Subject: Unmanned air-watch vehicle, ten a year

We fit air-watch systems to airfields, each adapted to one customer's site. We need a four-wheeled unmanned ground vehicle with a sensor mast. It parks at a post, finds low-flying drones with a panoramic infrared scanner and follows them with steerable cameras.

Neighbours complain about noise, so it must watch and patrol quietly at 8 km/h for 2.5 hours. Between posts it drives at 40 km/h, up to 100 km a day. Our technicians work on 48 V, not above. It must recharge within 8 hours from a 230 V, 10 A socket.

It carries 300 kg of cargo on top and weighs at most 1,000 kg empty. Gates and our trailer limit it to 3.7 m long, 2.0 m wide and 3.7 m high. Loaded, it climbs 30%, crosses a 20% side slope, clears a 150 mm stone and turns within an 8 m circle.

The scanner looks out from at least 2.8 m, with nothing in its way, and covers the horizon every 2.5 seconds. The cameras sit at least 1.9 m up. They turn endlessly, from 30° down to 50° up, at 30°/s in bearing and 15°/s in elevation, with at most 0.15° of free play. At 50 m, both must agree in bearing within 0.5°. All this holds in rain and in 20 m/s wind.

We supply sealed sensor cores: thermal 6 kg with a 204 mm front lens, day camera 4 kg, rangefinder 2 kg and scanning camera 6 kg. Each has four M6 threads on 64 x 44 mm.

Emergency stops to ISO 13850 are needed on the vehicle and by radio.

We aim at €150,000 a vehicle, without our cores. Processes and suppliers are yours to choose.

## Design

**What the site asks of the vehicle**

Laden, the vehicle weighs about 1,150 kg. A 30% slope pulls back with 1,150 x 9.81 x 0.287 = 3.2 kN, and soft ground adds about 0.4 kN. The other hard cases are a tall mast on a side slope, a braked wheel, and two sensors that must not block each other. Ten a year at €150,000 rules out moulds and press tools for the body.

**Quiet at 8 km/h, fast at 40**

One battery drive for everything is the first candidate. At 40 km/h I estimate 4.3 kW, so 100 km takes 2.5 h x 4.3 = 11 kWh on top of the watch. At 55 kg for 6 kWh, that is another 100 kg of battery, more than an engine with its fuel. And 17 kWh from a 2.3 kW socket take 7.4 h before losses, too near the limit of 8 h. One engine with a shaft to both axles fails on noise, and its shaft would cut through the space for electronics.

So each axle has its own drive. Axle A has a 15 kW, 48 V motor and a 40:1 gearbox: 2,900 / 40 = 72.5 rpm, or 8 km/h on the unloaded tyre radius of 291 mm. At 40 km/h the motor would turn at about 14,500 rpm, so this gearbox has a neutral. Axle B has a 12.5 kW diesel, a belt variator and a 12:1 gearbox. With the variator at 0.8, 3,600 / 0.8 / 12 = 375 rpm, or 41 km/h on the same radius.

Both drives fit the same welded frame, but for a few tabs for the belt guards. Suspension, steering and body corners therefore repeat at both ends, which serves the price.

**Two equal axle modules under one beam**

Each frame is sawn S355 square tube, mostly 40 x 2.5 mm, with laser-cut lugs. Two fixtured modules are easier to weld and to equip than one 3 m chassis. A folded S235 beam, 384 mm wide and 3 mm thick, joins them with eight M14 bolts. With the cargo at mid-span, its moment is 2,943 N x 1.43 m / 4 = 1.05 kN m, about 6 MPa. A roof plate closes the beam against twisting. The electronics box hangs below, between the axles.

Wing and nose panels are 2 mm 5052 sheet, laser-cut and folded, and the wings are welded. Forty wings a year would not repay a mould, so the surfaces are flat facets that a press brake can make.

**Wheels, springs and steering**

Wheels are bought 5.5J x 14 with 175/65 tyres, for price and spares. Equal, parallel wishbones of 25 mm tube carry folded steel uprights. Half shaft and track rod have the same length and slope as the arms, so bump does not steer the wheel.

A 12 mm wire spring gives about 62 N/mm. The damper moves 0.63 as far as the wheel, so the rate at the wheel is 62 x 0.63² = 25 N/mm. Cargo adds 736 N a wheel and sinks the vehicle 30 mm of the 65 mm available.

Each axle has an electric rack. A braked, standing wheel needs 0.8 x 2,820 N x 0.08 m = 180 N m. At full lock the shorter lever is 0.11 m, so two wheels need at most 3.3 kN against the rack's 4 kN.

**Two sensors on one upright line**

Side by side, the sensors need about 0.64 m between their axes: the camera head sweeps a 467 mm radius and the scanner 173 mm. At 50 m that is already 0.7° of bearing error, and each blocks part of the other's horizon. A camera head above the scanner would put its cables through a turning unit.

I put the scanner on top and the cameras below it on the same axis. A C-shaped bracket carries the scanner round them. Its upright is a welded box, 76 x 73 x 2.5 mm. The scanner's 35 kg at 0.64 m gives 218 N m and 13 MPa at rest. The mast is a folded 240 x 220 x 3 mm box on a 12 mm foot with eight M12 screws.

**Pointing the cameras and holding them**

Pan and tilt each have the same drive: a stepper, a 2:1 toothed belt and a 72:1 worm. The worm's lead angle is 4.5°, so it holds without a brake if friction exceeds about 0.07. A direct motor would need power or a brake to hold against wind.

The drive gives 35 N m at low speed and about 10 N m at 45°/s. Wind on one housing asks 15 N x 0.25 m = 4 N m. The rangefinder housing, about 5 kg and 0.17 m above the tilt axis, asks 7 N m at 60° up. Dowels fix 0.05 mm of backlash and a peeled shim sets 0.025 mm of end float. At the wheel's 45 mm pitch radius these make 0.10°.

The hollow pan shaft runs in two 6007 bearings and the tilt shaft in two 6205. Housings are welded 5052 cases, each with one gasketed door, a desiccator and a separate sunshield.

**Turning the scanner without pause**

At 30 rpm a 72:1 worm would run at 2,160 rpm all day. A frameless 1.4 N m motor drives the scanner directly on a crossed roller bearing. With an estimated 0.35 kg m², it reaches speed in 0.35 x 3.14 / 1.4 = 0.8 s, before friction.

The yoke is sand-cast A356. A billet for it would weigh about 114 kg, while a sand pattern suits ten a year. The optical head is a sealed casting too, which passes the camera's heat to the air. The yoke's oval covers and the thermal camera's lens cap are printed in PETG.

**Power, cables and stopping**

A 6 kWh battery feeds the inverter through a 450 A fuse. At 48 V that current needs 95 mm² leads, so battery, inverter and motor share one module. A converter supplies 24 V and 12 V, and a buffer battery keeps steering and brakes alive if the 48 V trips. On the road a 48 V, 30 A alternator in the diesel's flywheel feeds the converter. Slip rings carry power and data through both endless axes. Mast cables run outside, the scanner's tied to the bracket.

Two buttons on the box, the console's radio stop, a lost link or the computer's watchdog open two relays in series. These drop the motor contactor, parking brakes and mast drives. They must also shut the fuel valve, which has no lead in the model yet.

**Building it and reaching into it**

Frames are welded and painted, then take gearbox, rack and power unit. Wheel corners are built on the bench and pushed in from the side. The beam goes on, then body, box, wheels, mast, decks, camera head and scanner. The head's nuts are reached through a hand hole in the mast. With an end deck off, hatches of 290 x 270 mm open over engine or battery.

**Check against the brief**

- **Size:** met, within 3.7 x 2.0 x 3.7 m. Length is 3.34 m. Height is 3.31 m with the scanner tilted. Width is 1.59 m, or about 1.75 m over steered wheels.
- **Mass:** 850 kg by estimate; to be weighed.
- **Cargo, 300 kg:** at rest the beam bears it with 6 of 235 MPa and the springs with 30 of 65 mm. Jolts are still to be worked out, and lashing points aren't in the model yet.
- **Speeds:** a rolling tyre covers about 3.05 x 0.582 = 1.78 m a turn. That gives 7.7 km/h, a narrow miss, and 40 km/h with no margin. The gearboxes need about 38:1 and 11.5:1; to be tested on the road.
- **100 km:** met for fuel. Even 2.5 h at full power burns about 9 of 20 litres. Electronics and lamps draw about 1.0 kW meanwhile, by estimate. From the traction battery alone that would take 2.5 of its 6 kWh and shorten the quiet time that day. The engine's alternator gives 48 x 30 = 1,440 W at 3,600 rpm, which covers this draw. At lower engine speeds it gives less; to be tested.
- **2.5 h quiet:** to be tested. The battery allows 2.4 kW if emptied fully; I estimate 2.0 kW.
- **48 V:** met, apart from the charger's 230 V lead. **Recharge:** 6,000 Wh / 1,500 W = 4 h before losses, of 8 h allowed; met.
- **30% climb:** to be tested, with both axles pulling. On the motor alone, axle A must be the lower one, or its tyres slip.
- **Side slope:** met by estimate. With the laden centre of mass 0.9 m up, it tips near 78%, against 20%.
- **Turning circle:** about 6.7 m of 8 m, met. **Clearance:** 174 mm under the lower ball joints, or about 159 mm where laden tyres flatten; to be tested, as a jolt flattens them further. Another 0.6 of the wheel's load takes the 9 mm left over a 150 mm stone, so it needs larger tyres or higher ball joints.
- **Scanner:** at least 3.1 m up, against 2.8 m, clear all round; met. A turn in 2 s is to be tested, as friction of seal and bearing comes on top; it must stay below the motor's 1.4 N m.
- **Cameras:** at least 2.1 m up, endless, 35° down to 60° up, 45 and 22°/s; to be tested, as the camera cables may touch the mast or bracket when tilted far up. Their route must be drawn clear of both.
- **Free play:** 0.10° in the drive; to be tested, as mast sway comes on top. Sway on the road springs must be worked out too; beyond 0.05° in all, the parked vehicle needs props or a stiffer mast.
- **Bearing agreement:** the cameras sit 0.25 m off the axis, 0.28° at 50 m, or 0.38° with play; to be tested, as the bracket's twist in wind comes on top. I have yet to work it out against the 0.12° left.
- **Sensor cores:** all four mount on their 64 x 44 mm threads; met. The thermal core's 204 mm lens is drawn as a separate piece; the buyer must say if it comes off.
- **Rain, wind and ISO 13850:** to be tested. On the road gearbox A is in neutral, so only axle B's parking brake acts: 80 N m x 12 / 0.291 m = 3.3 kN, barely the 3.2 kN of a 30% slope; at 11.5:1 it falls just short. A stop must apply the wheel brakes too.
- **Price:** not costed; quotes are needed before release. Bought wheels, folded panels and repeated modules serve it.

Some weak spots stay open. The bracket and its cable hide about 8° from the cameras, toward end A; unless the buyer agrees to that, the bracket must change. The lens cap must be shut or folded back for free panning; I estimate 32 mm from the camera plugs to the bracket then, and less from their cables, still to be checked. The height between the sensors gives about 1° of elevation error at 50 m, which the rangefinder must correct. Removing engine or battery means parting a module from the beam.

One hazard I do not accept: at 40 km/h, with free steering, the vehicle tips in a bend of about 16 m radius. So the axle controllers must cap the racks' travel by wheel speed, and the speed by the racks' travel. Laden on a 20% side slope, it tips at (0.78 - 0.20) / (1 + 0.78 x 0.20) = 0.50 g. I allow half of that, 2.5 m/s². At 40 km/h this leaves bends of 11.1² / 2.5, or about 50 m radius, which is 2.7 mm of travel at each rack. Full lock, at about 2.2 m radius, is left for 8 km/h and less. Before release both caps are to be tested with the laden vehicle on that slope.

design.py (build123d, millimetres) builds the pieces and their assembly, and ends with product, the parts list, where each made piece names the folder of its shop programs. Part 1 of 6:

FILE: design.py
import functools
import math
from collections import defaultdict
from contextlib import contextmanager

from build123d import *


X, Y, Z = Vector(1, 0, 0), Vector(0, 1, 0), Vector(0, 0, 1)
CUT = Mode.SUBTRACT
SIDES = (1, -1)  # left, right
CLEAR = {3: 3.4, 4: 4.5, 5: 5.5, 6: 6.6, 8: 9, 10: 11, 12: 13.5, 14: 16}  # clearance holes
EDGE_BREAK = 0.3  # on cut edges that a hand meets
PITCH = {3: 0.5, 4: 0.7, 5: 0.8, 6: 1, 8: 1.25, 10: 1.5, 12: 1.75, 14: 2, 16: 1.5, 20: 1.5, 30: 1.5, 45: 1.5}


def ring_of(diameter, count, z=0, start=0):
    """Points on a bolt circle."""
    return [Vector(diameter / 2, 0, z).rotate(Axis.Z, start + 360 * k / count) for k in range(count)]


def grid_of(xs, ys, z=0):
    return [Vector(x, y, z) for x in xs for y in ys]


def both(size):
    return (-size, size)


def frame(origin, z_dir=Z, x_dir=None):
    """A plane at origin that looks along z_dir."""
    z_dir = Vector(z_dir).normalized()
    guide = Vector(x_dir) if x_dir is not None else X if abs(z_dir.X) < 0.9 else Y
    return Plane(Vector(origin), guide - z_dir * guide.dot(z_dir), z_dir)


def at(origin, z_dir=Z, x_dir=None):
    return frame(origin, z_dir, x_dir).location


# Chassis. An axle module is drawn at end B, its nose toward +x; the one at end A is the same, turned round.
AXLE_X = 945
WHEEL_R = 291
TRACK = 1400
PAYLOAD = 300  # kg
BEAM_END, BEAM_HALF, BEAM_Z, BEAM_T, BEAM_LIP = 1422, 192, 775, 3, 50
DECK_Z, DECK_T = 972, 3
LIP_Z = DECK_Z - DECK_T
END_PLATE_T = 6
DECK_SEAM_X, DECK_SCREW_Y = 575, 165
PAD_XS, PAD_BOLT_Y, PAD_T, DOUBLER_T = (715, 1385), 122, 15, 12  # module joint
HARNESS_X, HARNESS_D = 790, 70  # cable ways in the beam's floor
MOUNT_X, MOUNT_LEAN, MOUNT_T, MOUNT_HALF = 1385, 20, 5, 22  # camera mounts on the deck
HATCH_XS, HATCH_HALF = (1040, 1330), 135  # in the beam's floor, over engine and battery
AERIAL_AT = Vector(860, 0, DECK_Z)

# Wings: the corners of the left wing's inner skin
SKIN, SEAM = 2, 0.8
WALL_X, NOSE_X, NOTCH_X, CREST_X, CHIN_X = 642, 1580, BEAM_END, 1160, 1350
WING_IN, CREST_Y, SHOULDER_Y, SIDE_Y, NOSE_Y, SEAM_Y, NOTCH_Y = 196, 330, 698, 754, 394, 210, 288
WING_Z, SHOULDER_Z, SIDE_Z, BROW_Z, JAW_Z, CHIN_Z = 966, 872, 820, 796, 566, 332
SHELF_Z, SHELF_RISE = 768, 24
CREST = Vector(CREST_X, CREST_Y, WING_Z)
BROW = Vector(NOSE_X, NOSE_Y, BROW_Z)
TEMPLE = Vector(1196, SIDE_Y, SIDE_Z)
CHEEK = Vector(TEMPLE.X, SIDE_Y, 715)
JAW = Vector(NOSE_X, NOSE_Y, JAW_Z)
CHIN = Vector(CHIN_X, NOSE_Y, CHIN_Z)
WELL_Y, WALL_NOTCH_Z = 485, 778
ARCH = [(1322, 526), (1172, 748), (716, 748), (553, 500), (553, 346)]  # roof of the wheel arch, x and z
ARCH_OPENING = [(600, 400), (600, 483), (748, 677), (1142, 677), (1252, 528)]
ARCH_Y, LIP_Y, ARCH_BEVEL = 771, 793, 13
POD_X, POD_Y, POD_ZS, LAMP_DOUBLER_T = 1526, 638, (674, 775), 5
WALL_SCREWS = [(375, 868), (512, 790)]
TAB_SCREW_Y, TAB_SCREW_ZS = 162, (843, 873, 903)
CHIN_SCREW_YS, CHIN_SCREW_UP = (-300, -120, 120, 300), 40
BUMPER_Y, BUMPER_ZS, BUMPER_W, BUMPER_OUT, BUMPER_BOLT_ZS = 332, (592, 762), 60, 86, (630, 724)
NOSE_STUDS = [(-120, 738), (120, 738)]
LAMP_AT, LAMP_W, LAMP_H, LAMP_DEPTH, LAMP_RISE = (1470, 588), 165, 148, 100, 108
RED_LAMP_AT, RED_LAMP_D, LAMP_LEADS = (575, 724), 90, (1440, 0, 735)
LATCH_Y, LATCH_ZS = 728, (778, 812)
VENT_REAR, VENT_YS, VENT_FRONTS, SCOOP_Z = 662, (232, 662), (1156, 935), 992
SCOOPS = {"inner": (246, 312, 326), "middle": (338, 410, 462), "outer": (470, 556, 642)}  # y of the heel, the brow and the toe

# Equipment box
BOX_XS, BOX_HALF, BOX_ZS, BOX_T, BOX_LIP = (-548, 333), 714, (296, 793), 3, 36
BOX_BOLT_Y, BOX_HARNESS_X, LEDGE, LEDGE_WALL = 120, -60, 25, 2
BOX_RIB_YS, BOX_RIB_HIGH, BOX_DRAIN_YS, BOX_SEAL_T = (-630, -330, -25, 330, 630), 50, (-680, -480, -180, 150, 480, 680), 2
STOP_BUTTONS, STOP_BUTTON_HOLE = [(-620, 700), (620, 700)], 22.3  # y and z on the wall toward end B
INLET_AT, EARTH_AT, INLET_SCREWS = (560, 560), (385, 560), grid_of(both(23), (0,))  # the inlet in that wall, its earth stud in the floor

# Mast and bracket
MAST_X, MAST_LONG, MAST_WIDE, MAST_T, MAST_TOP, MAST_BEVEL = -515, 240, 220, 3, 1959, 48
FOOT_XS, FOOT_T, FOOT_SINK = (-765, -295), 12, 27
FOOT_BOLT_XS = (-730, -597, -463, -330)
FOOT_Z = LIP_Z + FOOT_T
FOOT_GLANDS, FOOT_GLAND_D = [(-660, 68), (-660, 128), (-660, 98)], 16
CAP_T, RISER_D, RISER_T = 6, 140, 20
DOOR_ZS = (FOOT_Z + 12, 1340)
HAND_HOLE_ZS = (1720, 1880)  # in the mast's back, for the pedestal's nuts
BRACKET_WIDE, BRACKET_T = 76, 2.5
SEAT_Z, SEAT_T, SEAT_D, SEAT_PCD = 2757, 10, 216, 200
BRACKET_OUT = [(-635, 1700), (-1046, 1858), (-1188, 2010), (-1188, 2620), (-1048, SEAT_Z), (-450, SEAT_Z)]
BRACKET_IN = [(-635, 1934), (-1054, 1987), (-1115, 2041), (-1115, 2582), (-999, 2692), (-450, 2716)]
LEAD_D, TIE_ZS, TIE_X, SERVICE_PLUG_AT = 10, (2062, 2568), -850, Vector(-647, 50, 2706)
TIE_MOUNT_AT = Vector(-608, -MAST_WIDE / 2, MAST_TOP - 16)
PEDESTAL_PCD = 101.6

# Module frame
TUBE, TUBE_WALL, TUBE_R, TOWER_WALL, TOWER_R = 40, 2.5, 4, 5, 6
TOP_RAIL_WALL, TOP_RAIL_R, LOW_RAIL_NOSE = 4, 5, 15  # the upper rails carry the damper lugs; the lower ones run on under the outer pivot lugs
RAIL_Y, LOW_RAIL_Z, TOP_RAIL_Z = 210, 271, BEAM_Z - PAD_T - TUBE / 2
RAIL_IN, RAIL_OUT = RAIL_Y - TUBE / 2, RAIL_Y + TUBE / 2
POST_X, LUG_T, PIVOT_GAP, PIVOT_SHIM = 95, 4, 40, 1
PIVOT_LONG = PIVOT_GAP - 2 * PIVOT_SHIM
FRAME_REAR, FRAME_FRONT, BUMPER_PLATE_T = WALL_X + 6, AXLE_X + POST_X + TUBE / 2, 8
FLOOR_Z, FLOOR_T, FRONT_RAIL_Z, TRAY_Z, TRAY_FRONT = 266, 5, 350, 338, 1335
SPLASH_X, SPLASH_T, CONTROLLER_AT = 1338, 1.5, (340, 660)
GUARD_XS, GUARD_ZS, GUARD_STEP_Z, GUARD_ROD_Z, GUARD_LEAD_AT, TAB, TAB_T = (-200, 385), (440, 716), 520, 460, (175, 660), 30, 6  # the variator's guards: x from the axle
GUARD_SCREWS = {"rear": [(-180, 705), (-130, 545), (60, 620)], "front": [(140, 705), (360, 705), (160, 385), (360, 385)]}

# Suspension and steering: x from the axle. Wishbones, half shaft and track rod are equal and parallel
KINGPIN_Y, PIVOT_Y, BALL_SPAN, RISE = 620, 255, 200, 80
REACH = Vector(0, PIVOT_Y - KINGPIN_Y, RISE)  # from an outer joint to its inner one
BUMP = 10  # degrees of the wishbones, each way
ARM_BAR, ARM_TUBE, APEX_LONG, LEG_X, BUSH_D = 30, 25, 76, 23, 22
BALL_D, BALL_SEAT, BALL_SHANK, SHANK_D, STUD_HOLE = 24, 22, 30, 20, 12.2
UPRIGHT_T, UPRIGHT_WEB, ARM_ROOT = 10, 42, (-35, -95)
STEER_BALL = Vector(-145, 588, WHEEL_R + UPRIGHT_T / 2 + BALL_SEAT)
RACK_Z, RACK_END, RACK_TRAVEL = WHEEL_R + RISE, STEER_BALL.Y + REACH.Y, 56
DAMPER_FOOT, DAMPER_HEAD, EYE_W, EYE_GAP, DAMPER_TUBE_TOP = Vector(0, 566, 436), Vector(0, 330, 760), 14, 24.6, 265
EYE_BALL, BUMP_RUBBER = 19, 42  # the rubber meets the tube 19 before the damper closes
SPRING_OD, SPRING_WIRE, SPRING_COILS, SPRING_FITTED, SPRING_FREE, SPRING_SEAT = 82, 12, 10, 240, 288, 100
HUB_BOLTS, CALIPER_BOLTS = grid_of(both(42), both(26)), grid_of((96,), both(20))
WHEEL_PCD, WHEEL_SPIGOT, WHEEL_SEAT = 98, 58, 115  # 5.5J x 14 ET35, 4 x 98
FLANGE_Y, FLANGE_D, FLANGE_PCD, FLANGE_PILOT = 185, 120, 101.5, 75  # ISO 7646 flange 120, eight M10
FLANGE_BOLTS = ring_of(FLANGE_PCD, 8, 0, 22.5)
RACE_R, CAGE_R, BELL_R, SLIP_ZS, PLUNGE = 22, 30, 38, (150, 250), 10  # constant-velocity joints and the slip spline between them

# Drives and electrics: x from the axle
INPUT_AT, CRANK_AT, BELT_Y = Vector(-40, 0, 560), Vector(250, 0, 460), 146
DRIVE_PULLEY_R, DRIVEN_PULLEY_R = 38, 96
GEAR_STAGES, LAY_CENTRES = {"A": (6.4, 6.25), "B": (3, 4)}, 90
GEARBOX_FEET, TORQUE_BOLT, SELECTOR_AT = grid_of(both(50), both(100), FLOOR_Z), Vector(0, -12, 682), Vector(40, -15, 520)
TAIL_PIPE_AT = Vector(368, 128, 325)
POWER_FEET = grid_of((160, 330), both(140), TRAY_Z)  # battery or engine
ENGINE_MOUNT_D, ENGINE_MOUNT_HIGH = 40, 30
ENGINE_FOOT_ZS = (TRAY_Z + ENGINE_MOUNT_HIGH, TRAY_Z + ENGINE_MOUNT_HIGH + 20)
STAY_AT, STAY_LONG, STAY_WAY = Vector(50, 96, 530), 80, X.rotate(Axis.Y, 19)  # in line with the belt's pull
STAY_BOLTS = [STAY_AT, STAY_AT + STAY_WAY * STAY_LONG]
SILENCER_AT, SILENCER_D, SILENCER_HALF, SHIELD_GAP, SHIELD_T = CRANK_AT + (92, 0, 255), 84, 150, 8, 1.5
SHIELD_SCREWS = [SILENCER_AT + X * x for x in both(22)]
SPEED_SENSORS = grid_of((30,), both(105), WHEEL_R + RISE)
BATTERY_POSTS, INVERTER_POSTS, PHASE_POSTS = (-100, -60, 20), (-100, -60, 80, 115, 150), grid_of((INPUT_AT.X - 125,), (80, 115, 150), 610)
BAY_FEET = grid_of((-275, -228), both(130), FLOOR_Z)  # inverter or tank
RACK_FEET = grid_of((STEER_BALL.X,), (-110, -80, 80, 110), FLOOR_Z)
MOTOR_BOLTS, BRAKE_BOLTS = ring_of(190, 6, 0, 180)[:4], ring_of(145, 3, 0, 90)
BRAKE_D, BRAKE_LONG = 165, 66  # size 14
CONTROLLER = (150, 110, 42)
BOX_UNITS = {"Vehicle computer": ((260, 220, 90), [(-230, -480)]), "Video processor": ((320, 260, 130), [(170, -480)]), "Data radio": ((180, 120, 50), [(-260, -125)]), "Scanner drive": ((200, 130, 60), [(190, -120)]),
             "Converter": ((300, 180, 90), [(190, 95)]), "Charger": ((300, 200, 100), [(190, 480)]), "Starter battery": ((240, 175, 190), [(-230, 480)]),
             "Buffer battery": ((180, 110, 170), [(190, 250)]), "Stop receiver": ((160, 110, 60), [(-230, -250)])}
STOP_BOARD, STOP_BOARD_AT, AXIS_BOARD, AXIS_BOARD_Y, BOARD_T, STANDOFF_HOLE = (120, 80), (-230, 80), (92, 50), -41, 1.6, 4.2
STOP_BOARD_PLUGS = {"supply": (52, 22), "receiver": (52, -16), "pedestal": (-52, 18), "scanner": (30, -34), "axle A": (-52, -6), "axle B": (-52, -22), "computer": (-34, -34)}
AXIS_BOARD_PLUGS = [(-40, 0), (40, 0), (-10, -20)]  # supply and bus, motor, encoder

# Worm drive of pan and tilt: z along the output, from the middle of the wheel
MODULE, WHEEL_TEETH, WHEEL_FACE, WORM_D, BACKLASH = 1.25, 72, 12, 16, 0.05
LEAD_ANGLE = math.degrees(math.asin(MODULE / WORM_D))
AXIAL_MODULE = MODULE / math.cos(math.radians(LEAD_ANGLE))
WORM_LEAD, WORM_HALF, WORM_NECK, WORM_TAIL = math.pi * AXIAL_MODULE, 14, 12, 54
WORM_Y = (WHEEL_TEETH * AXIAL_MODULE + WORM_D) / 2
DRIVE_FACE, HUB_TOP, WHEEL_BORE, WHEEL_HUB = 22, 14, 30, 44
CARRIER_IN, CARRIER_OUT, CARRIER_HALF, CARRIER_LOW, WORM_BEARING_SEAT = 27, 34, 14, -19, 21.99
WORM_SHIM = 0.5  # under the bearing plate
WORM_SHOULDERS = (CARRIER_IN, WORM_SHIM - CARRIER_IN)
CARRIER_BOLTS = grid_of(both(14), (WORM_Y,), DRIVE_FACE)
CARRIER_DOWELS, DOWEL_HOLES = [Vector(18 * side, WORM_Y + 9 * side, DRIVE_FACE) for side in SIDES], (4.02, 3.98)  # they fix the mesh: free in the carrier, tight in its wall
PLATE_SCREWS = [(WORM_Y + y, z) for y in both(9) for z in (-14, 17)]
STEPPER_AT, NEMA_HOLES, NEMA_PILOT = (44, -50), 47.14, 38.1  # NEMA 23
STEPPER_SCREWS = [(STEPPER_AT[0] + y, STEPPER_AT[1] + z) for y in both(NEMA_HOLES / 2) for z in both(NEMA_HOLES / 2)]
PULLEY_X, PULLEY_DS, BELT_TAKE_UP = 39, (12.2, 25), 2  # GT2, 20 and 40 teeth
READER_SCREWS = grid_of(both(9), (-37,), DRIVE_FACE)
WORM_JOURNAL, TILT_JOURNAL, PAN_JOURNAL, PAN_BEARING_SEAT, DISC_BORE = 8.01, 25.01, 35.01, 61.98, 25.04  # m5 and N7 at the bearings
KEY_W, KEY_H, KEY_LONG, KEY_SEAT_DEEP, KEYWAY_W, KEYWAY_DEEP = 8, 7, 16, 4, 8, 3.3  # DIN 6885; the hubs fit without play, JS9

# Camera head: x looks ahead, y runs along the tilt axis
PAN, TILT_Z, TILT_RANGE = -80, 2310, (-35, 60)
PEDESTAL, PEDESTAL_WALL, PEDESTAL_R, PEDESTAL_HIGH, PEDESTAL_FLOOR, PEDESTAL_LID = 170, 5, 12, 139, 8, 14
LID_RIM, LID_GROOVE, CORNER_POST_D = 4, (2.65, 1.5), 14
PEDESTAL_TUBE = PEDESTAL_HIGH - LID_RIM
SLIP_RING_Z, SLIP_RING_HIGH, SLIP_RING_SCREWS = PEDESTAL_FLOOR + 5, {"Pan": 70, "Scanner": 41}, grid_of(both(17), (0,))
HANGER_T, HANGER_SCREWS = 3, grid_of((70,), both(8), DRIVE_FACE)
PEDESTAL_Z = MAST_TOP + CAP_T + RISER_T
PAN_WHEEL_Z = PEDESTAL_Z + PEDESTAL_HIGH - PEDESTAL_LID - DRIVE_FACE
PEDESTAL_PLUGS = [(-45, 42), (10, 98), (-45, 98)]
NECK_D, NECK_ZS, PAN_BEARING_ZS, PAN_FLANGE_ZS, NECK_PCD, SADDLE_PCD = 86, (34, 108), (34, 84), (109, 119), 74, 66
LID_BORE, SADDLE, SADDLE_TOP, SADDLE_SINK = 56, 80, -78, 13.5
DRUM_D, DRUM_BORE, DRUM_WALL, DRUM_HALF, TILT_WHEEL_Y, COVER_T = 180, 166, 6, 100, 58, 24
DISC_D, DISC_YS, DISC_FLAT, DISC_PCD = 220, (106, 130), 100, 60
CROSS_BARS = [Vector(101, 0, 0).rotate(Axis.Z, angle) for angle in (28, -18)]
CRADLE_T, CASE_T, CASE_END_T, CASE_RIM, CASE_RIB, HOOD_RISE = 6, 2, 8, 10, (10, 4), 5
GASKET_FREE, GASKET_FITTED = 1.5, 1.2
# y: off the pan axis; xs, zs: the inside; chamfers: of the floor at rear and front, and of the roof; hood: its ends; skirt: its lower edge there; door: the end that unscrews, rear 0 or front 1
CAMERAS = {
    "Thermal": dict(y=-246, half=96, xs=(-255, 140), zs=(-88, 140), chamfers=(62, 24, 48), hood=(-278, 131), skirt=(60, -4), lens=(0, 25, 166), feet=both(22), door=0),
    "Day": dict(y=246, half=88, xs=(-300, 260), zs=(-92, 92), chamfers=(50, 18, 42), hood=(-322, 284), skirt=(14, 2), lens=(0, 0, 108), feet=both(22), door=1),
    "Rangefinder": dict(y=0, half=82, xs=(-225, 130), zs=(108, 232), chamfers=(24, 24, 36), hood=(-250, 186), skirt=(162, 128), lens=(-32, 166, 72), feet=both(22), door=0),
}
CORE_FEET_XS = both(32)
CRADLE_XS, CRADLE_LIP_Z = (-80, 140), -134
LASER_WINDOW, LASER_WINDOW_AT = (38, 28), (34, 136)
BARREL_D, BARREL_LONG, BARREL_PCD, LENS_D = 232, 85, 206, 204
CAP_HINGE, CAP_D, CAP_LEAD_X, CAP_TAB_Z, CAP_MOTOR_DIP = Vector(232, 0, 186), 240, 105, 166, 25
CAP_RANGE = (-150, 90)  # folded back over the hood, and shut

# Scanner: z from its seat, x looks ahead
SCAN, SCAN_TILT = -59, 20
BASE_RS, BASE_HIGH, BASE_FLOOR, BASE_ROOM = (116, 135), 57, 10, 176
SEAL_SEAT, SEAL_Z = 188, 52
BASE_PLUG_YS, BASE_PLUG_X, BASE_PLUG_Z, BASE_TURN = (52, 0, -52), -97, 29, 17
STACK_ZS, ROLLER_ZS, ROLLER_PCDS, LEAD_WAY = (17, 30), (38, 53), (65, 105), 4.5
YOKE_LINE = [(135, 59), (159, 130), (170, 205), (173, 300), (168, 390), (155, 457), (124, 508)]  # radius and z
YOKE_Z, YOKE_WALL, SLOT_HALF, CHEEK_FLAT = YOKE_LINE[0][1], 10, 127, 141
SLOT_LINE = [(0, 178), (52, 186), (SLOT_HALF, 255)]
ELEVATION_Z, OVAL_Z, OVAL_SEAM_Z, OVAL, OVAL_SCREW_RING, OVAL_POCKET, OVAL_HOLLOW = 378, 295, 359, (92, 183), (81, 171), (62, 148), (54, 148)
PANEL_SCREWS = [(57, 370), (42, 412)]  # in the upper cover's raised panel, x and z
HEAD_HALF, HEAD_WALL, HEAD_TOP, HEAD_CAP_T, HEAD_SEAM_Z = 123, 5, 497, 12, 372
HEAD_MOUTH, HEAD_RIM, HEAD_SEAL_D, HEAD_CAP_PCD, SCANNER_CORE_LOW = 200, 12, 210, 230, 280
HEAD_CHIN = [(14, 199), (134, 291), (182, 362)]  # radius and z
WINDOW, WINDOW_LEAN, WINDOW_PLAY, WINDOW_LAP = (76, 104), 14, 0.3, 5
WINDOW_PLANE = frame((148, 0, 432), X.rotate(Axis.Y, -WINDOW_LEAN), Y)
TRUNNION_D, TRUNNION_Y, TRUNNION_SCREW, TRUNNION_CLAMP_Y = 22, HEAD_HALF - 1.5, 7, 126
TRUNNION_JOURNAL, CHEEK_SEAT, CHEEK_BORE = 25.01, 37.01, 33  # m5 and H7 at the 6805 bearings
TRUNNION_BEARING_YS, TRUNNION_COLLAR, TRUNNION_END_PLAY = (129.5, 136.5), (27, 2), 0.2
YOKE_DRAIN_AT, YOKE_DRAIN_FALL = Vector(-127, 0, YOKE_Z + YOKE_WALL + 6), 22  # square to the skin
HUB_SPIGOT, HUB_SPIGOT_TOP, HUB_JOINT_Z = 30, YOKE_Z + 26, ROLLER_ZS[1] - 3  # the spigot stands above any water in the yoke
GEAR_MOTOR_FEET = grid_of((-8, 26), both(21))


# ---------------------------------------------------------------- features


def block(xs, ys, zs, r=0, along=Axis.Z, mode=Mode.ADD):
    """A box between limits, its edges along one axis rounded."""
    with BuildPart(mode=Mode.PRIVATE) as box:
        with Locations(Vector(sum(xs), sum(ys), sum(zs)) / 2):
            Box(*(abs(b - a) for a, b in (xs, ys, zs)))
        if r:
            fillet(box.edges().filter_by(along), r)
    add(box.part, mode=mode)


def boss(points, way, d, length, mode=Mode.ADD):
    """A cylinder from each point."""
    with Locations(*[at(point, way) for point in points]):
        Cylinder(d / 2, length, align=(Align.CENTER, Align.CENTER, Align.MIN), mode=mode)


def drill(points, way, d, depth):
    boss(points, way, d, depth, CUT)


def disc(d, z0, z1, mode=Mode.ADD):
    boss([(0, 0, z0)], Z, d, z1 - z0, mode)


def outline(points, plane=Plane.XY):
    """A closed sketch through points (u, v), or (u, v, corner radius)."""
    with BuildSketch(mode=Mode.PRIVATE) as sketch:
        with BuildLine():
            Polyline(*[point[:2] for point in points], close=True)
        make_face()
        for u, v, radius in (point for point in points if len(point) == 3):
            fillet(sketch.vertices().sort_by_distance((u, v, 0))[0], radius)
    return plane * sketch.face()


def plate(points, thickness, plane=Plane.XY, mode=Mode.ADD):
    extrude(outline(points, plane), thickness, dir=plane.z_dir, mode=mode)


def turned(profile, mode=Mode.ADD):
    """A profile of (radius, z), revolved about z."""
    revolve(outline(profile, Plane.XZ), Axis.Z, mode=mode)


def hexagon(across, z0, z1, plane=Plane.XY, mode=Mode.ADD):
    plate([(p.X, p.Y) for p in ring_of(across / math.cos(math.pi / 6), 6)], z1 - z0, plane.offset(z0), mode)


def normal_of(points):
    points = [Vector(point) for point in points]
    return sum((a.cross(b) for a, b in zip(points, points[1:] + points[:1])), Vector()).normalized()


OUTER_FACE, BOTH_FACES = (1,), (0, 1)


def fold(facets, t, toward, radius=None, broken=()):
    """Sheet metal over flat facets, lying on the side `toward` of the first. Each further facet is bent from the one whose edge it shares.
    broken: the faces whose long cut edges are broken."""
    radius = radius or 1.25 * t
    facets = [[Vector(point) for point in facet] for facet in facets]
    edges = lambda facet: list(zip(facet, facet[1:] + facet[:1]))
    if normal_of(facets[0]).dot(Vector(toward)) < 0:
        facets[0].reverse()
    bends, setback = [], defaultdict(float)
    for child in range(1, len(facets)):
        parent, a, b = next((k, a, b) for k in range(child) for a, b in edges(facets[k]) if a in facets[child] and b in facets[child])
        if (a, b) in edges(facets[child]):
            facets[child].reverse()
        n, m = normal_of(facets[parent]), normal_of(facets[child])
        angle = math.atan2(n.cross(m).dot((b - a).normalized()), n.dot(m))
        i, j = facets[parent].index(a), facets[child].index(b)
        setback[parent, i] = setback[child, j] = (radius if angle > 0 else radius + t) * math.tan(abs(angle) / 2)
        bends.append((parent, i, child, j, angle))
    for k, facet in enumerate(facets):  # flanges that meet leave a seam
        for i, (a, b) in enumerate(edges(facet)):
            if not setback[k, i] and any((b, a) in edges(other) for other in facets):
                setback[k, i] = SEAM / 2

    corners = {}  # each corner of a flat: where its edge arrives, and where the next one leaves
    for k, facet in enumerate(facets):
        for i, point in enumerate(facet):
            back, ahead = (facet[i - 1] - point).normalized(), (facet[(i + 1) % len(facet)] - point).normalized()
            before, after = setback[k, (i - 1) % len(facet)], setback[k, i]
            if before or after:
                point = point + (ahead * before + back * after) / ahead.cross(back).dot(normal_of(facet))
            relief = 1.5 * t if min(before, after) > SEAM / 2 else 0
            corners[k, i] = [point + back * relief, point + ahead * relief]
    solids = []
    for parent, i, child, j, angle in bends:
        a, b = edges(facets[parent])[i]
        way, n = (b - a).normalized(), normal_of(facets[parent])
        starts = [(corners[parent, i], 1), (corners[child, (j + 1) % len(facets[child])], 0)]
        ends = [(corners[parent, (i + 1) % len(facets[parent])], 0), (corners[child, j], 1)]
        for pair, inner in ((starts, max), (ends, min)):
            reach = inner(corner[k].dot(way) for corner, k in pair)
            for corner, k in pair:
                corner[k] = corner[k] + way * (reach - corner[k].dot(way))
                if (corner[0] - corner[1]).length < 0.6:
                    corner[1 - k] = corner[k]
        start, end = starts[0][0][1], ends[0][0][0]
        section = Face(Wire.make_polygon([start, end, end + n * t, start + n * t]))
        axis = Axis(start - n * radius, way) if angle > 0 else Axis(start + n * (radius + t), -way)
        solids.append(Solid.revolve(section, abs(math.degrees(angle)), axis))
    for k, facet in enumerate(facets):
        points = [p for i in range(len(facet)) for p in corners[k, i][: 1 if corners[k, i][0] == corners[k, i][1] else 2]]
        across = normal_of(facet) * t
        cuts = [(corners[k, i][1] + corners[k, (i + 1) % len(facet)][0]) / 2 + across * face
                for i in range(len(facet)) if not any((k, i) in (bend[:2], bend[2:4]) for bend in bends) for face in broken]
        flat = Solid.extrude(Face(Wire.make_polygon(points)), across)
        rim = [edge for edge in flat.edges() if edge.length > 10 * t and edge.center() in cuts]
        solids.append(flat.chamfer(EDGE_BREAK, None, rim) if rim else flat)
    add(solids)


def break_rim(panel, *outward):
    """Breaks the outline of a flat panel or a tube, on the faces that look these ways."""
    faces = [max(panel.faces(), key=lambda face: face.center().dot(way)) for way in outward]
    chamfer([edge for face in faces for edge in face.outer_wire().edges()], EDGE_BREAK)


def mirrored(left):
    """The right-hand twin of a piece."""
    with BuildPart() as right:
        add(left)
        mirror(about=Plane.XZ, mode=Mode.REPLACE)
    return right.part


# ---------------------------------------------------------------- wings and nose

HOOD_PLANE = frame(CREST, normal_of([CREST, BROW, TEMPLE]))
JOWL_PLANE = frame(JAW, normal_of([JAW, CHIN, CHEEK]))
FLANK_PLANE = frame(BROW, normal_of([BROW, JAW, TEMPLE]))
BONNET_PLANE = frame(CREST, normal_of([CREST, CREST - Y, BROW]))
SLOPE_PLANE = frame((0, CREST_Y, WING_Z), (0, WING_Z - SHOULDER_Z, SHOULDER_Y - CREST_Y))
CHIN_PLANE = frame((CHIN_X, 0, CHIN_Z), (JAW_Z - CHIN_Z, 0, CHIN_X - NOSE_X), JAW - CHIN)


def onto(plane, point, way):
    """Where a line from point along way meets the plane."""
    point, way = Vector(point), Vector(way)
    return point + way * ((plane.origin - point).dot(plane.z_dir) / way.dot(plane.z_dir))


def arch_line(y, inset=0):
    """The corners of the wheel arch at y, set in toward the wheel."""
    points = [Vector(x, y, z) for x, z in ARCH]
    inward = [(b - a).normalized().cross(Y) for a, b in zip(points, points[1:])]
    return [p + (n + m) * (inset / (1 + n.dot(m))) for p, n, m in zip(points, inward[:1] + inward, inward + inward[-1:])]


def arch_plane(k):
    """The outer face of the arch's roof, counted from the nose."""
    a, b = arch_line(0, -SKIN)[k : k + 2]
    return frame(a, Y.cross(b - a))


SHOULDER = onto(HOOD_PLANE, (0, SHOULDER_Y, SHOULDER_Z), X)
PEAK = onto(BONNET_PLANE, (NOTCH_X, NOTCH_Y, 0), Z)
CHIN_SCREWS = [CHIN_PLANE.origin + CHIN_PLANE.x_dir * CHIN_SCREW_UP + Y * y for y in CHIN_SCREW_YS]


def on_wing(x, y, above=0):
    """The point at x and y that lies so far above the wing's inner skin."""
    return min(Vector(x, y, WING_Z + above), onto(SLOPE_PLANE.offset(above), (x, y, 0), Z), key=lambda point: point.Z)


def vent_front(y):
    return VENT_FRONTS[0] + (VENT_FRONTS[1] - VENT_FRONTS[0]) * (y - VENT_YS[0]) / (VENT_YS[1] - VENT_YS[0])


VENT_SCREWS = [on_wing(x, y) for y in (375, 620) for x in (VENT_REAR + 11, vent_front(y) - 13)]


def vent_openings(slotted=False):
    """The air ways under the three scoops: windows, or rows of slots."""
    for heel, _, toe in SCOOPS.values():
        plane = SLOPE_PLANE if heel > CREST_Y else Plane.XY.offset(WING_Z)
        y0, y1 = heel + 14, toe - 16
        for a, b in [(y, y + 9) for y in range(y0, y1 - 8, 20)] if slotted else [(y0, y1)]:
            corners = [plane.to_local_coords(on_wing(x, y)) for x, y in ((VENT_REAR + 40, a), (vent_front(a) - 45, a), (vent_front(b) - 45, b), (VENT_REAR + 40, b))]
            plate([(p.X, p.Y) if slotted else (p.X, p.Y, 6) for p in corners], 2 * SKIN, plane, CUT)


@functools.cache
def make_wing_top_left():
    rear = [Vector(WALL_X, y, z) for y, z in ((WING_IN, WING_Z), (CREST_Y, WING_Z), (SHOULDER_Y, SHOULDER_Z), (SIDE_Y, SIDE_Z))]
    arch = arch_line(SIDE_Y, -SKIN)
    with BuildPart() as top:
        fold([[rear[1], CREST, SHOULDER, rear[2]],
              [rear[0], (CREST_X, WING_IN, WING_Z), CREST, rear[1]],
              [rear[2], SHOULDER, TEMPLE, rear[3]],
              [rear[3], TEMPLE, onto(arch_plane(0), TEMPLE, Z), arch[1], arch[2], onto(arch_plane(2), rear[3], Z)]], SKIN, Z, broken=OUTER_FACE)
        vent_openings()
        drill(VENT_SCREWS, SLOPE_PLANE.z_dir, 5.4, SKIN)
    return top.part


@functools.cache
def make_wing_corner_left(broken=BOTH_FACES):
    jowl_line = JOWL_PLANE.z_dir.cross(arch_plane(0).z_dir)
    cheek = onto(arch_plane(0), JAW, CHEEK - JAW)
    tip = onto(Plane.XY.offset(ARCH[0][1]), cheek, jowl_line)
    with BuildPart() as corner:
        fold([[BROW, TEMPLE, cheek, JAW],
              [CREST, BROW, TEMPLE, SHOULDER],
              [JAW, cheek, tip, onto(JOWL_PLANE, (CHIN_X, 0, tip.Z), Y), CHIN]], SKIN, X, broken=broken)
        drill([onto(FLANK_PLANE, LAMP_LEADS, Y)], FLANK_PLANE.z_dir, 24, SKIN)  # lamp leads
    return corner.part


@functools.cache
def make_wing_front_left():
    brow, jaw, chin = (Vector(p.X, SEAM_Y + 0.5, p.Z) for p in (BROW, JAW, CHIN))
    with BuildPart() as front:
        fold([[brow, BROW, JAW, jaw], [brow, BROW, CREST, (CREST_X, WING_IN, WING_Z), PEAK], [jaw, JAW, CHIN, chin]], SKIN, X, broken=OUTER_FACE)
        drill([(NOSE_X, BUMPER_Y, z) for z in BUMPER_BOLT_ZS], X, 10, SKIN)
        drill(CHIN_SCREWS[3:], CHIN_PLANE.z_dir, 7.5, SKIN)
    return front.part


@functools.cache
def make_wing_notch_left():
    lift = Z * (SKIN / BONNET_PLANE.z_dir.Z)  # it meets the bonnet's outer face
    top, peak, foot = Vector(NOTCH_X, WING_IN, WING_Z) + lift, PEAK + lift, Vector(NOTCH_X, NOTCH_Y, SHELF_Z + SHELF_RISE + 3)
    tab = [(NOTCH_X, 100, foot.Z), (NOTCH_X, 132, 940), (NOTCH_X, WING_IN, 940)]
    with BuildPart() as notch:
        fold([[top, peak, foot, *tab],
              [top, peak, (CREST_X, WING_IN, top.Z)],
              [peak, foot, (NOSE_X, SEAM_Y + 0.5, SHELF_Z + 3), (NOSE_X, SEAM_Y + 0.5, BROW_Z)]], SKIN, X, broken=OUTER_FACE)
        drill([(NOTCH_X, TAB_SCREW_Y, z) for z in TAB_SCREW_ZS], X, 7.5, SKIN)
    return notch.part


@functools.cache
def make_wheel_arch_left(broken=BOTH_FACES):
    rim, root, well = arch_line(ARCH_Y), arch_line(SIDE_Y - 30), arch_line(WELL_Y)
    with BuildPart() as arch:
        fold([[rim[1], rim[2], root[2], root[1]],
              [rim[0], rim[1], root[1], onto(JOWL_PLANE, rim[0], Y) - Y * 12],
              [rim[2], rim[3], well[3], onto(Plane.YZ.offset(WALL_X + 10), well[3], well[2] - well[3]), root[2]],
              [rim[3], rim[4], well[4], well[3]]], SKIN, Z, broken=broken)
    return arch.part


def make_arch_liner():
    """Keeps the wheel's spray out of the wing; drawn about its own middle plane."""
    near, far = (arch_line(y) for y in both((ARCH_Y - WELL_Y) / 2 - 4))
    for line in (near, far):
        line[0] = line[1] + (line[0] - line[1]).normalized() * 30
    with BuildPart() as liner:
        fold([[near[k], near[k + 1], far[k + 1], far[k]] for k in (1, 0, 2, 3)], SPLASH_T, -Z, 3, OUTER_FACE)
    return liner.part


@functools.cache
def make_arch_lip_left(broken=BOTH_FACES):
    rim, edge = arch_line(ARCH_Y), arch_line(LIP_Y, ARCH_BEVEL)
    with BuildPart() as lip:
        fold([edge + [Vector(x, LIP_Y, z) for x, z in ARCH_OPENING], *([edge[k], edge[k + 1], rim[k + 1], rim[k]] for k in range(4))], SKIN, Y, broken=broken)
    return lip.part


@functools.cache
def make_lamp_pod_left():
    flank = FLANK_PLANE.offset(SKIN)
    (corner0, front0, side0), (corner1, front1, side1) = ([p, onto(flank, p, Y), onto(flank, p, X)] for p in (Vector(POD_X, POD_Y, z) for z in POD_ZS))
    with BuildPart() as pod:
        fold([[corner1, front1, side1], [corner1, front1, front0, corner0], [corner1, side1, side0, corner0]], SKIN, Z)
        drill([(*LAMP_AT, POD_ZS[1])], Z, CLEAR[10], SKIN)
        drill([(LAMP_AT[0] - 28, LAMP_AT[1], POD_ZS[1])], Z, 10, SKIN)
        drill([(POD_X, RED_LAMP_AT[0] + dy, RED_LAMP_AT[1]) for dy in both(28)], X, CLEAR[5], SKIN)
        drill([(POD_X, *RED_LAMP_AT)], X, 12, SKIN)
    return pod.part


def make_lamp_doubler():
    """Stiffens the pod under the headlamp; drawn about its own middle plane."""
    corner, flank = Vector(POD_X - 3, POD_Y - 3), FLANK_PLANE.offset(SKIN + 1)
    with BuildPart() as doubler:
        plate([(p.X, p.Y, 4) for p in (corner, onto(flank, corner, X), onto(flank, corner, Y))], LAMP_DOUBLER_T, Plane.XY.offset(-LAMP_DOUBLER_T / 2))
        with Locations(LAMP_AT):
            Hole(CLEAR[10] / 2)
        with Locations((LAMP_AT[0] - 28, LAMP_AT[1])):
            Hole(8)
    return doubler.part


def make_wing_wall(broken=True):
    """Closes a wing toward the middle of the vehicle; drawn flat, about its own middle plane."""
    foot = onto(arch_plane(2), (WALL_X, 0, 0), Z).Z
    with BuildPart() as wall:
        plate([(WING_IN, WALL_NOTCH_Z), (WING_IN, WING_Z), (CREST_Y, WING_Z), (SHOULDER_Y, SHOULDER_Z), (SIDE_Y, SIDE_Z), (SIDE_Y, foot), (WELL_Y, foot), (WELL_Y, WALL_NOTCH_Z, 8)], SKIN, Plane.XY.offset(-SKIN / 2))
        with Locations(*WALL_SCREWS):
            Hole(7.5 / 2)
        with Locations(*[(LATCH_Y, z) for z in LATCH_ZS]):
            Hole(CLEAR[5] / 2)
        if broken:
            break_rim(wall, Z, -Z)
    return wall.part


@functools.cache
def make_vent_frame_left():
    crease_y = onto(SLOPE_PLANE.offset(SKIN), (0, 0, WING_Z + SKIN), Y).Y
    inner, crease, outer = ([on_wing(x, y, SKIN) for x in (VENT_REAR, vent_front(y))] for y in (VENT_YS[0], crease_y, VENT_YS[1]))
    with BuildPart() as vent:
        fold([crease + outer[::-1], crease + inner[::-1]], SKIN, Z, broken=OUTER_FACE)
        vent_openings(slotted=True)
        chamfer([edge for face in vent.faces() if face.normal_at().Z > 0 for slot in face.inner_wires() for edge in slot.edges()], EDGE_BREAK)
        drill(VENT_SCREWS, SLOPE_PLANE.z_dir, 5, 2 * SKIN)
    return vent.part


def scoop(heel, brow, toe, broken):
    """An air scoop that opens outward: a level roof, a sloping back and two cheeks."""
    ends = (lambda y: VENT_REAR + 24, lambda y: vent_front(y) - 28)
    knee = heel + 0.6 * (SCOOP_Z - on_wing(0, heel).Z)
    knees, brows = ([Vector(x(y), y, SCOOP_Z) for x in ends] for y in (knee, brow))
    heels, toes = ([on_wing(x(y), y, 2 * SKIN + 0.05) for x in ends] for y in (heel, toe))
    with BuildPart() as hood:
        fold([knees + brows[::-1], knees + heels[::-1], *([knees[k], brows[k], toes[k], heels[k]] for k in (0, 1))], SKIN, Z, broken=broken)
    return hood.part


def make_inner_scoop_left(broken=BOTH_FACES):
    return scoop(*SCOOPS["inner"], broken)


def make_middle_scoop_left(broken=BOTH_FACES):
    return scoop(*SCOOPS["middle"], broken)


def make_outer_scoop_left(broken=BOTH_FACES):
    return scoop(*SCOOPS["outer"], broken)


def make_wing_top_right():
    return mirrored(make_wing_top_left())


def make_wing_corner_right(broken=BOTH_FACES):
    return mirrored(make_wing_corner_left(broken))


def make_wing_front_right():
    return mirrored(make_wing_front_left())


def make_wing_notch_right():
    return mirrored(make_wing_notch_left())


def make_wheel_arch_right(broken=BOTH_FACES):
    return mirrored(make_wheel_arch_left(broken))


def make_arch_lip_right(broken=BOTH_FACES):
    return mirrored(make_arch_lip_left(broken))


def make_lamp_pod_right():
    return mirrored(make_lamp_pod_left())


def make_vent_frame_right():
    return mirrored(make_vent_frame_left())


def make_inner_scoop_right(broken=BOTH_FACES):
    return mirrored(make_inner_scoop_left(broken))


def make_middle_scoop_right(broken=BOTH_FACES):
    return mirrored(make_middle_scoop_left(broken))


def make_outer_scoop_right(broken=BOTH_FACES):
    return mirrored(make_outer_scoop_left(broken))


def make_nose_panel():
    across = lambda x, z, half=SEAM_Y - 0.5: [Vector(x, -half, z), Vector(x, half, z)]
    back, brow, jaw, chin = across(NOTCH_X + 1, SHELF_Z + SHELF_RISE, NOTCH_Y), across(NOSE_X, SHELF_Z), across(NOSE_X, JAW_Z), across(CHIN_X, CHIN_Z)
    with BuildPart() as nose:
        fold([brow + jaw[::-1], brow + back[::-1], jaw + chin[::-1]], SKIN, X, broken=OUTER_FACE)
        drill(CHIN_SCREWS[1:3], CHIN_PLANE.z_dir, 7.5, SKIN)
        drill([(NOSE_X, y, z) for y, z in NOSE_STUDS], X, 6, SKIN)
    return nose.part


def make_bumper():
    with BuildPart() as bumper:
        block((0, BUMPER_OUT), both(BUMPER_W / 2), BUMPER_ZS)
        fillet(bumper.edges().filter_by(lambda edge: edge.center().X > 1), 6)
        drill([(0, 0, z) for z in BUMPER_BOLT_ZS], X, CLEAR[8], BUMPER_OUT)
        drill([(8, 0, z) for z in BUMPER_BOLT_ZS], X, 24, BUMPER_OUT)
    return bumper.part


def make_wing_latch():
    """A draw latch, shut; its back lies on x = 0 and its hook reaches over the wing's shoulder."""
    with BuildPart() as latch:
        plate([(0, 764), (0, 868), (22, 868), (22, 880, 4), (-24, 880, 8), (-24, 846), (-15, 836), (-15, 800), (-24, 790, 4), (-22, 764, 4)], 28, Plane.XZ.offset(-14))
        boss([(-13, -18, 862), (-12, -18, 780)], Y, 12, 36)
        drill([(0, 0, z) for z in LATCH_ZS], -X, 5, 12)
    return latch.part


@functools.cache
def make_headlamp_left():
    """Stands on z = 0 and shines along +x, with the indicator's shelves on its outer side."""
    front, low, high = LAMP_DEPTH / 2, LAMP_RISE - LAMP_H / 2, LAMP_RISE + LAMP_H / 2
    with BuildPart() as lamp:
        block(both(front), both(LAMP_W / 2), (low, high), 20, Axis.X)
        fillet(lamp.edges().group_by(Axis.X)[0], 18)
        fillet(lamp.edges().group_by(Axis.X)[-1], 6)
        for z in (low + 4, high - 26):
            block((-front + 4, front - 16), (60, 152), (z, z + 16), 14)
        block((-front + 4, -front + 14), (60, 138), (low + 10, high - 20))
        block((front - 30, front), both(LAMP_W / 2 - 13), (low + 13, high - 13), 12, Axis.X, CUT)
        disc(36, 0, low + 2)
        disc(10, 0, 24, CUT)
    return lamp.part


def make_headlamp_right():
    return mirrored(make_headlamp_left())


def make_headlamp_reflector():
    front = LAMP_DEPTH / 2
    with BuildPart() as reflector:
        block((front - 30, front - 6), both(LAMP_W / 2 - 13), (LAMP_RISE - LAMP_H / 2 + 13, LAMP_RISE + LAMP_H / 2 - 13), 12, Axis.X)
        with Locations((front + 66, 0, LAMP_RISE)):
            Sphere(94, mode=CUT)
        boss([(front - 29, 0, LAMP_RISE)], X, 18, 20)
    return reflector.part


def make_headlamp_glass():
    front = LAMP_DEPTH / 2
    with BuildPart() as glass:
        block((front - 6, front + 2), both(LAMP_W / 2 - 13), (LAMP_RISE - LAMP_H / 2 + 13, LAMP_RISE + LAMP_H / 2 - 13), 12, Axis.X)
        chamfer(glass.edges().group_by(Axis.X)[-1], 2)
    return glass.part


def make_indicator_lens():
    low, high = LAMP_RISE - LAMP_H / 2 + 20, LAMP_RISE + LAMP_H / 2 - 26
    with BuildPart() as lens:
        block((-LAMP_DEPTH / 2 + 14, LAMP_DEPTH / 2 - 20), both(32), (low, high), 16)
        drill(grid_of((-15, -3, 9), both(33), low) + grid_of((LAMP_DEPTH / 2 - 19,), (-10, 0, 10), low), Z, 4, high - low)  # flutes
    return lens.part


def make_red_lamp():
    with BuildPart() as lamp:
        turned([(0, 0), (RED_LAMP_D / 2, 0), (RED_LAMP_D / 2, 13, 4), (28, 16), (27, 18), (0, 19)])
        drill(grid_of(both(28), (0,)), Z, 5, 12)
    return lamp.part


# ---------------------------------------------------------------- beam, deck and box

BEAM_IN, BEAM_FLOOR, BEAM_ROOF = BEAM_HALF - BEAM_T, BEAM_Z + BEAM_T, LIP_Z - BEAM_T
DECKS = {"A": (-BEAM_END, FOOT_XS[0] - 1), "middle": (FOOT_XS[1] + 1, DECK_SEAM_X - 0.5), "B": (DECK_SEAM_X + 0.5, BEAM_END)}
DECK_SCREWS = {name: grid_of((x0 + 110, x1 - 110), both(DECK_SCREW_Y), DECK_Z) for name, (x0, x1) in DECKS.items()}
MODULE_BOLTS = grid_of([end * x for end in SIDES for x in PAD_XS], both(PAD_BOLT_Y), BEAM_FLOOR)
HANGER_XS = (BOX_XS[0] + BOX_T + 15, BOX_XS[1] - BOX_T - 15)
BOX_BOLTS = grid_of(HANGER_XS, both(BOX_BOLT_Y), BEAM_FLOOR)
HARNESS_WAYS = grid_of((-HARNESS_X, BOX_HARNESS_X, HARNESS_X), (0,), BEAM_Z)
FOOT_BOLTS = grid_of(FOOT_BOLT_XS, both(DECK_SCREW_Y), FOOT_Z)
BOX_MIDDLE, BOX_LONG = sum(BOX_XS) / 2, BOX_XS[1] - BOX_XS[0]
SILL_SCREWS = [(x, BOX_ZS[0] + 22) for x in (-360, -120, 120, 360)]
JAMB_SCREWS = [(x, z) for x in both(BOX_LONG / 2 - 22) for z in (400, 685)]


def make_beam():
    section = [(BEAM_LIP - BEAM_HALF, BEAM_ROOF), (-BEAM_IN, BEAM_ROOF), (-BEAM_IN, BEAM_FLOOR), (BEAM_IN, BEAM_FLOOR), (BEAM_IN, BEAM_ROOF), (BEAM_HALF - BEAM_LIP, BEAM_ROOF)]
    lines = [[Vector(x, y, z) for x in both(BEAM_END - END_PLATE_T)] for y, z in section]
    with BuildPart() as beam:
        fold([a + b[::-1] for a, b in zip(lines, lines[1:])], BEAM_T, Z)
        drill(sum(DECK_SCREWS.values(), []), -Z, 8.7, 10)
        drill(FOOT_BOLTS, -Z, 14, 20)
        drill(MODULE_BOLTS, -Z, CLEAR[14], BEAM_T)
        drill(BOX_BOLTS, -Z, 12, BEAM_T)
        drill(HARNESS_WAYS, Z, HARNESS_D, BEAM_T)
        for end in SIDES:  # with a deck off, oil filler, air filter, rocker cover and battery terminals are reached from above
            block([end * x for x in HATCH_XS], both(HATCH_HALF), (BEAM_Z, BEAM_FLOOR), 40, mode=CUT)
    return beam.part


def make_beam_end_plate():
    with BuildPart() as end:
        block((BEAM_END - END_PLATE_T, BEAM_END), both(BEAM_HALF), (BEAM_Z, LIP_Z), 6, Axis.X)
        drill([(BEAM_END, y, z) for y in both(TAB_SCREW_Y) for z in TAB_SCREW_ZS], -X, 6, END_PLATE_T)
    return end.part


def make_beam_bulkhead():
    with BuildPart() as bulkhead:
        block(both(BEAM_T / 2), both(BEAM_IN - 0.2), (BEAM_FLOOR, BEAM_ROOF - 1.5), 10, Axis.X)
        block(both(BEAM_T), both(BEAM_IN - 50), (BEAM_FLOOR + 30, BEAM_ROOF - 40), 30, Axis.X, CUT)
    return bulkhead.part

def make_beam_roof():
    """With the mast's foot it closes the beam against twisting, from module to module."""
    with BuildPart() as roof:
        block((FOOT_XS[1] + 4, PAD_XS[0] + 50), both(BEAM_HALF - BEAM_LIP), (BEAM_ROOF, LIP_Z))
        drill(grid_of((BOX_HARNESS_X, 190, 440), (0,), BEAM_ROOF), Z, 150, BEAM_T)  # hand holes
        drill(MODULE_BOLTS + BOX_BOLTS, Z, 50, LIP_Z - BEAM_FLOOR)  # for the socket wrench
    return roof.part


def make_pad_doubler():
    with BuildPart() as bar:
        block(both(25), both(BEAM_IN - 6), (0, DOUBLER_T), 4)
        drill(grid_of((0,), both(PAD_BOLT_Y)), Z, CLEAR[14], DOUBLER_T)
    return bar.part


def make_mast_doubler():
    with BuildPart() as bar:
        block((FOOT_XS[0] + 10, FOOT_XS[1] - 10), both(17.5), (-12, 0))
        drill(grid_of(FOOT_BOLT_XS, (0,)), -Z, 12, 12)
    return bar.part


def deck(name, mount_x=None):
    with BuildPart() as cover:
        block(DECKS[name], both(BEAM_HALF), (LIP_Z, DECK_Z), 3)
        drill(DECK_SCREWS[name], -Z, 7.5, DECK_T)
        if mount_x:
            drill(grid_of((mount_x - 18, mount_x + 18), (0,), DECK_Z), -Z, 8.7, DECK_T)
        if name == "B":
            drill([AERIAL_AT], -Z, 14, DECK_T)
        break_rim(cover, Z)
    return cover.part


def make_deck_a():
    return deck("A", -MOUNT_X)


def make_middle_deck():
    return deck("middle")


def make_deck_b():
    return deck("B", MOUNT_X)


def make_aerial():
    with BuildPart() as aerial:
        turned([(0, 0), (40, 0), (37, 14, 6), (0, 14)])
    return aerial.part


MOUNT_ARM = frame((-3, MOUNT_HALF + MOUNT_T, 31), Y, Z.rotate(Axis.Y, MOUNT_LEAN))
MOUNT_BOLTS = [MOUNT_ARM.from_local_coords((x, 0, 0)) for x in (0, 30)]


def make_camera_mount():
    heel, toe = (grid_of(both(28), (y,), MOUNT_T) for y in (MOUNT_HALF, -MOUNT_HALF))
    with BuildPart() as mount:
        fold([heel + toe[::-1], heel + [(x, MOUNT_HALF, z) for x, z in ((28, 30), (20, 72), (-6, 76), (-28, 30))]], MOUNT_T, -Z, 1.5 * MOUNT_T)
        drill(grid_of(both(18), (0,)), Z, CLEAR[6], MOUNT_T)
        drill(MOUNT_BOLTS, -Y, CLEAR[6], MOUNT_T)
    return mount.part


def make_camera_mount_arm():
    with BuildPart() as arm:
        block((-14, 140), both(14), (0, 6), 8)
        drill(grid_of((0, 30), (0,)), Z, 6, 6)
        drill(grid_of((70, 126), (0,)), Z, 9, 6)
    return arm.part


def make_box_floor(broken=BOTH_FACES):
    """Drawn about the middle of the box."""
    low = BOX_ZS[0] + BOX_T
    section = [(side * (BOX_HALF - BOX_T), z) for side, z in ((-1, low + BOX_LIP), (-1, low), (1, low), (1, low + BOX_LIP))]
    lines = [[Vector(x, y, z) for x in both(BOX_LONG / 2 - BOX_T)] for y, z in section]
    with BuildPart() as floor:
        fold([a + b[::-1] for a, b in zip(lines, lines[1:])], BOX_T, -Y, broken=broken)
        drill([(x, -BOX_HALF, z) for x, z in SILL_SCREWS], Y, 8.7, 2 * BOX_HALF)
        drill([p + Vector(x, y, low) for size, places in BOX_UNITS.values() for x, y in places for p in unit_feet(size)], -Z, CLEAR[6], BOX_T)
        drill([p + Vector(*STOP_BOARD_AT, low) for p in board_holes(STOP_BOARD)], -Z, STANDOFF_HOLE, BOX_T)
        drill([(*EARTH_AT, low)], -Z, 6, BOX_T)
        drill(grid_of(both(BOX_LONG / 2 - 30), BOX_DRAIN_YS, low), -Z, 8, BOX_T)  # drains
    return floor.part


def make_box_wall():
    x, half, (low, high) = BOX_LONG / 2 - BOX_T, BOX_HALF - BOX_T, BOX_ZS
    sill = low + BOX_T + BOX_LIP + 4
    edge = lambda s: [(x, s * (BEAM_HALF + 1), BEAM_Z), (x, s * (BEAM_HALF + 1), high - 2), (x, s * half, high - 2), (x, s * half, sill), (x, s * (half - 8), sill), (x, s * (half - 8), sill - 4), (x, s * BOX_HALF, sill - 4), (x, s * BOX_HALF, low)]
    jamb = lambda s: [(x, s * half, high - 2), (x, s * half, sill), (x - BOX_LIP, s * half, sill), (x - BOX_LIP, s * half, high - 2)]
    with BuildPart() as wall:
        fold([edge(1) + edge(-1)[::-1], jamb(1), jamb(-1)], BOX_T, X, broken=OUTER_FACE)
        drill([(x, -BOX_HALF, z) for x, z in JAMB_SCREWS[2:]], Y, 8.7, 2 * BOX_HALF)
    return wall.part


SERVICE_WALL = Plane.YZ.offset(BOX_LONG / 2)
INLET = frame((BOX_LONG / 2 - BOX_T, *INLET_AT), -X, Y)


def make_box_service_wall():
    with BuildPart() as wall:
        add(make_box_wall())
        drill([SERVICE_WALL.from_local_coords(p) for p in STOP_BUTTONS], -X, STOP_BUTTON_HOLE, BOX_T)
        drill([INLET.origin], X, 29, BOX_T)
        drill([INLET.from_local_coords(p) for p in INLET_SCREWS], X, CLEAR[4], BOX_T)
    return wall.part


def make_stop_button():
    """A latching mushroom button for a 22 panel hole; its collar seats on z = 0."""
    with BuildPart() as button:
        turned([(0, -20), (10, -20), (10, -13), (11, -13), (11, 0), (14.75, 0), (14.75, 11), (10, 11), (10, 20), (20, 20), (20, 37, 6), (0, 39)])
    return button.part


def make_stop_contacts():
    """The button's fixing ring with its two break contacts."""
    with BuildPart() as contacts:
        disc(29, -22, -BOX_T)
        block(both(10), both(19), (-47, -21), 2)
        disc(22, -20.5, -BOX_T, CUT)
    return contacts.part


def make_box_hanger():
    with BuildPart() as bar:
        block(both(15), both(BEAM_HALF - 12), (-20, 0))
        drill(grid_of((0,), both(BOX_BOLT_Y)), -Z, 10, 20)
    return bar.part


def box_tube(high):
    with BuildPart() as bar:
        Box(LEDGE, high, BOX_LONG - 2 * BOX_T)
        Box(LEDGE - 2 * LEDGE_WALL, high - 2 * LEDGE_WALL, BOX_LONG, mode=CUT)
    return bar.part


def make_box_ledge():
    """Bears the inner edge of a cover."""
    return box_tube(LEDGE)


def make_box_rib():
    """Carries the floor from wall to wall."""
    return box_tube(BOX_RIB_HIGH)
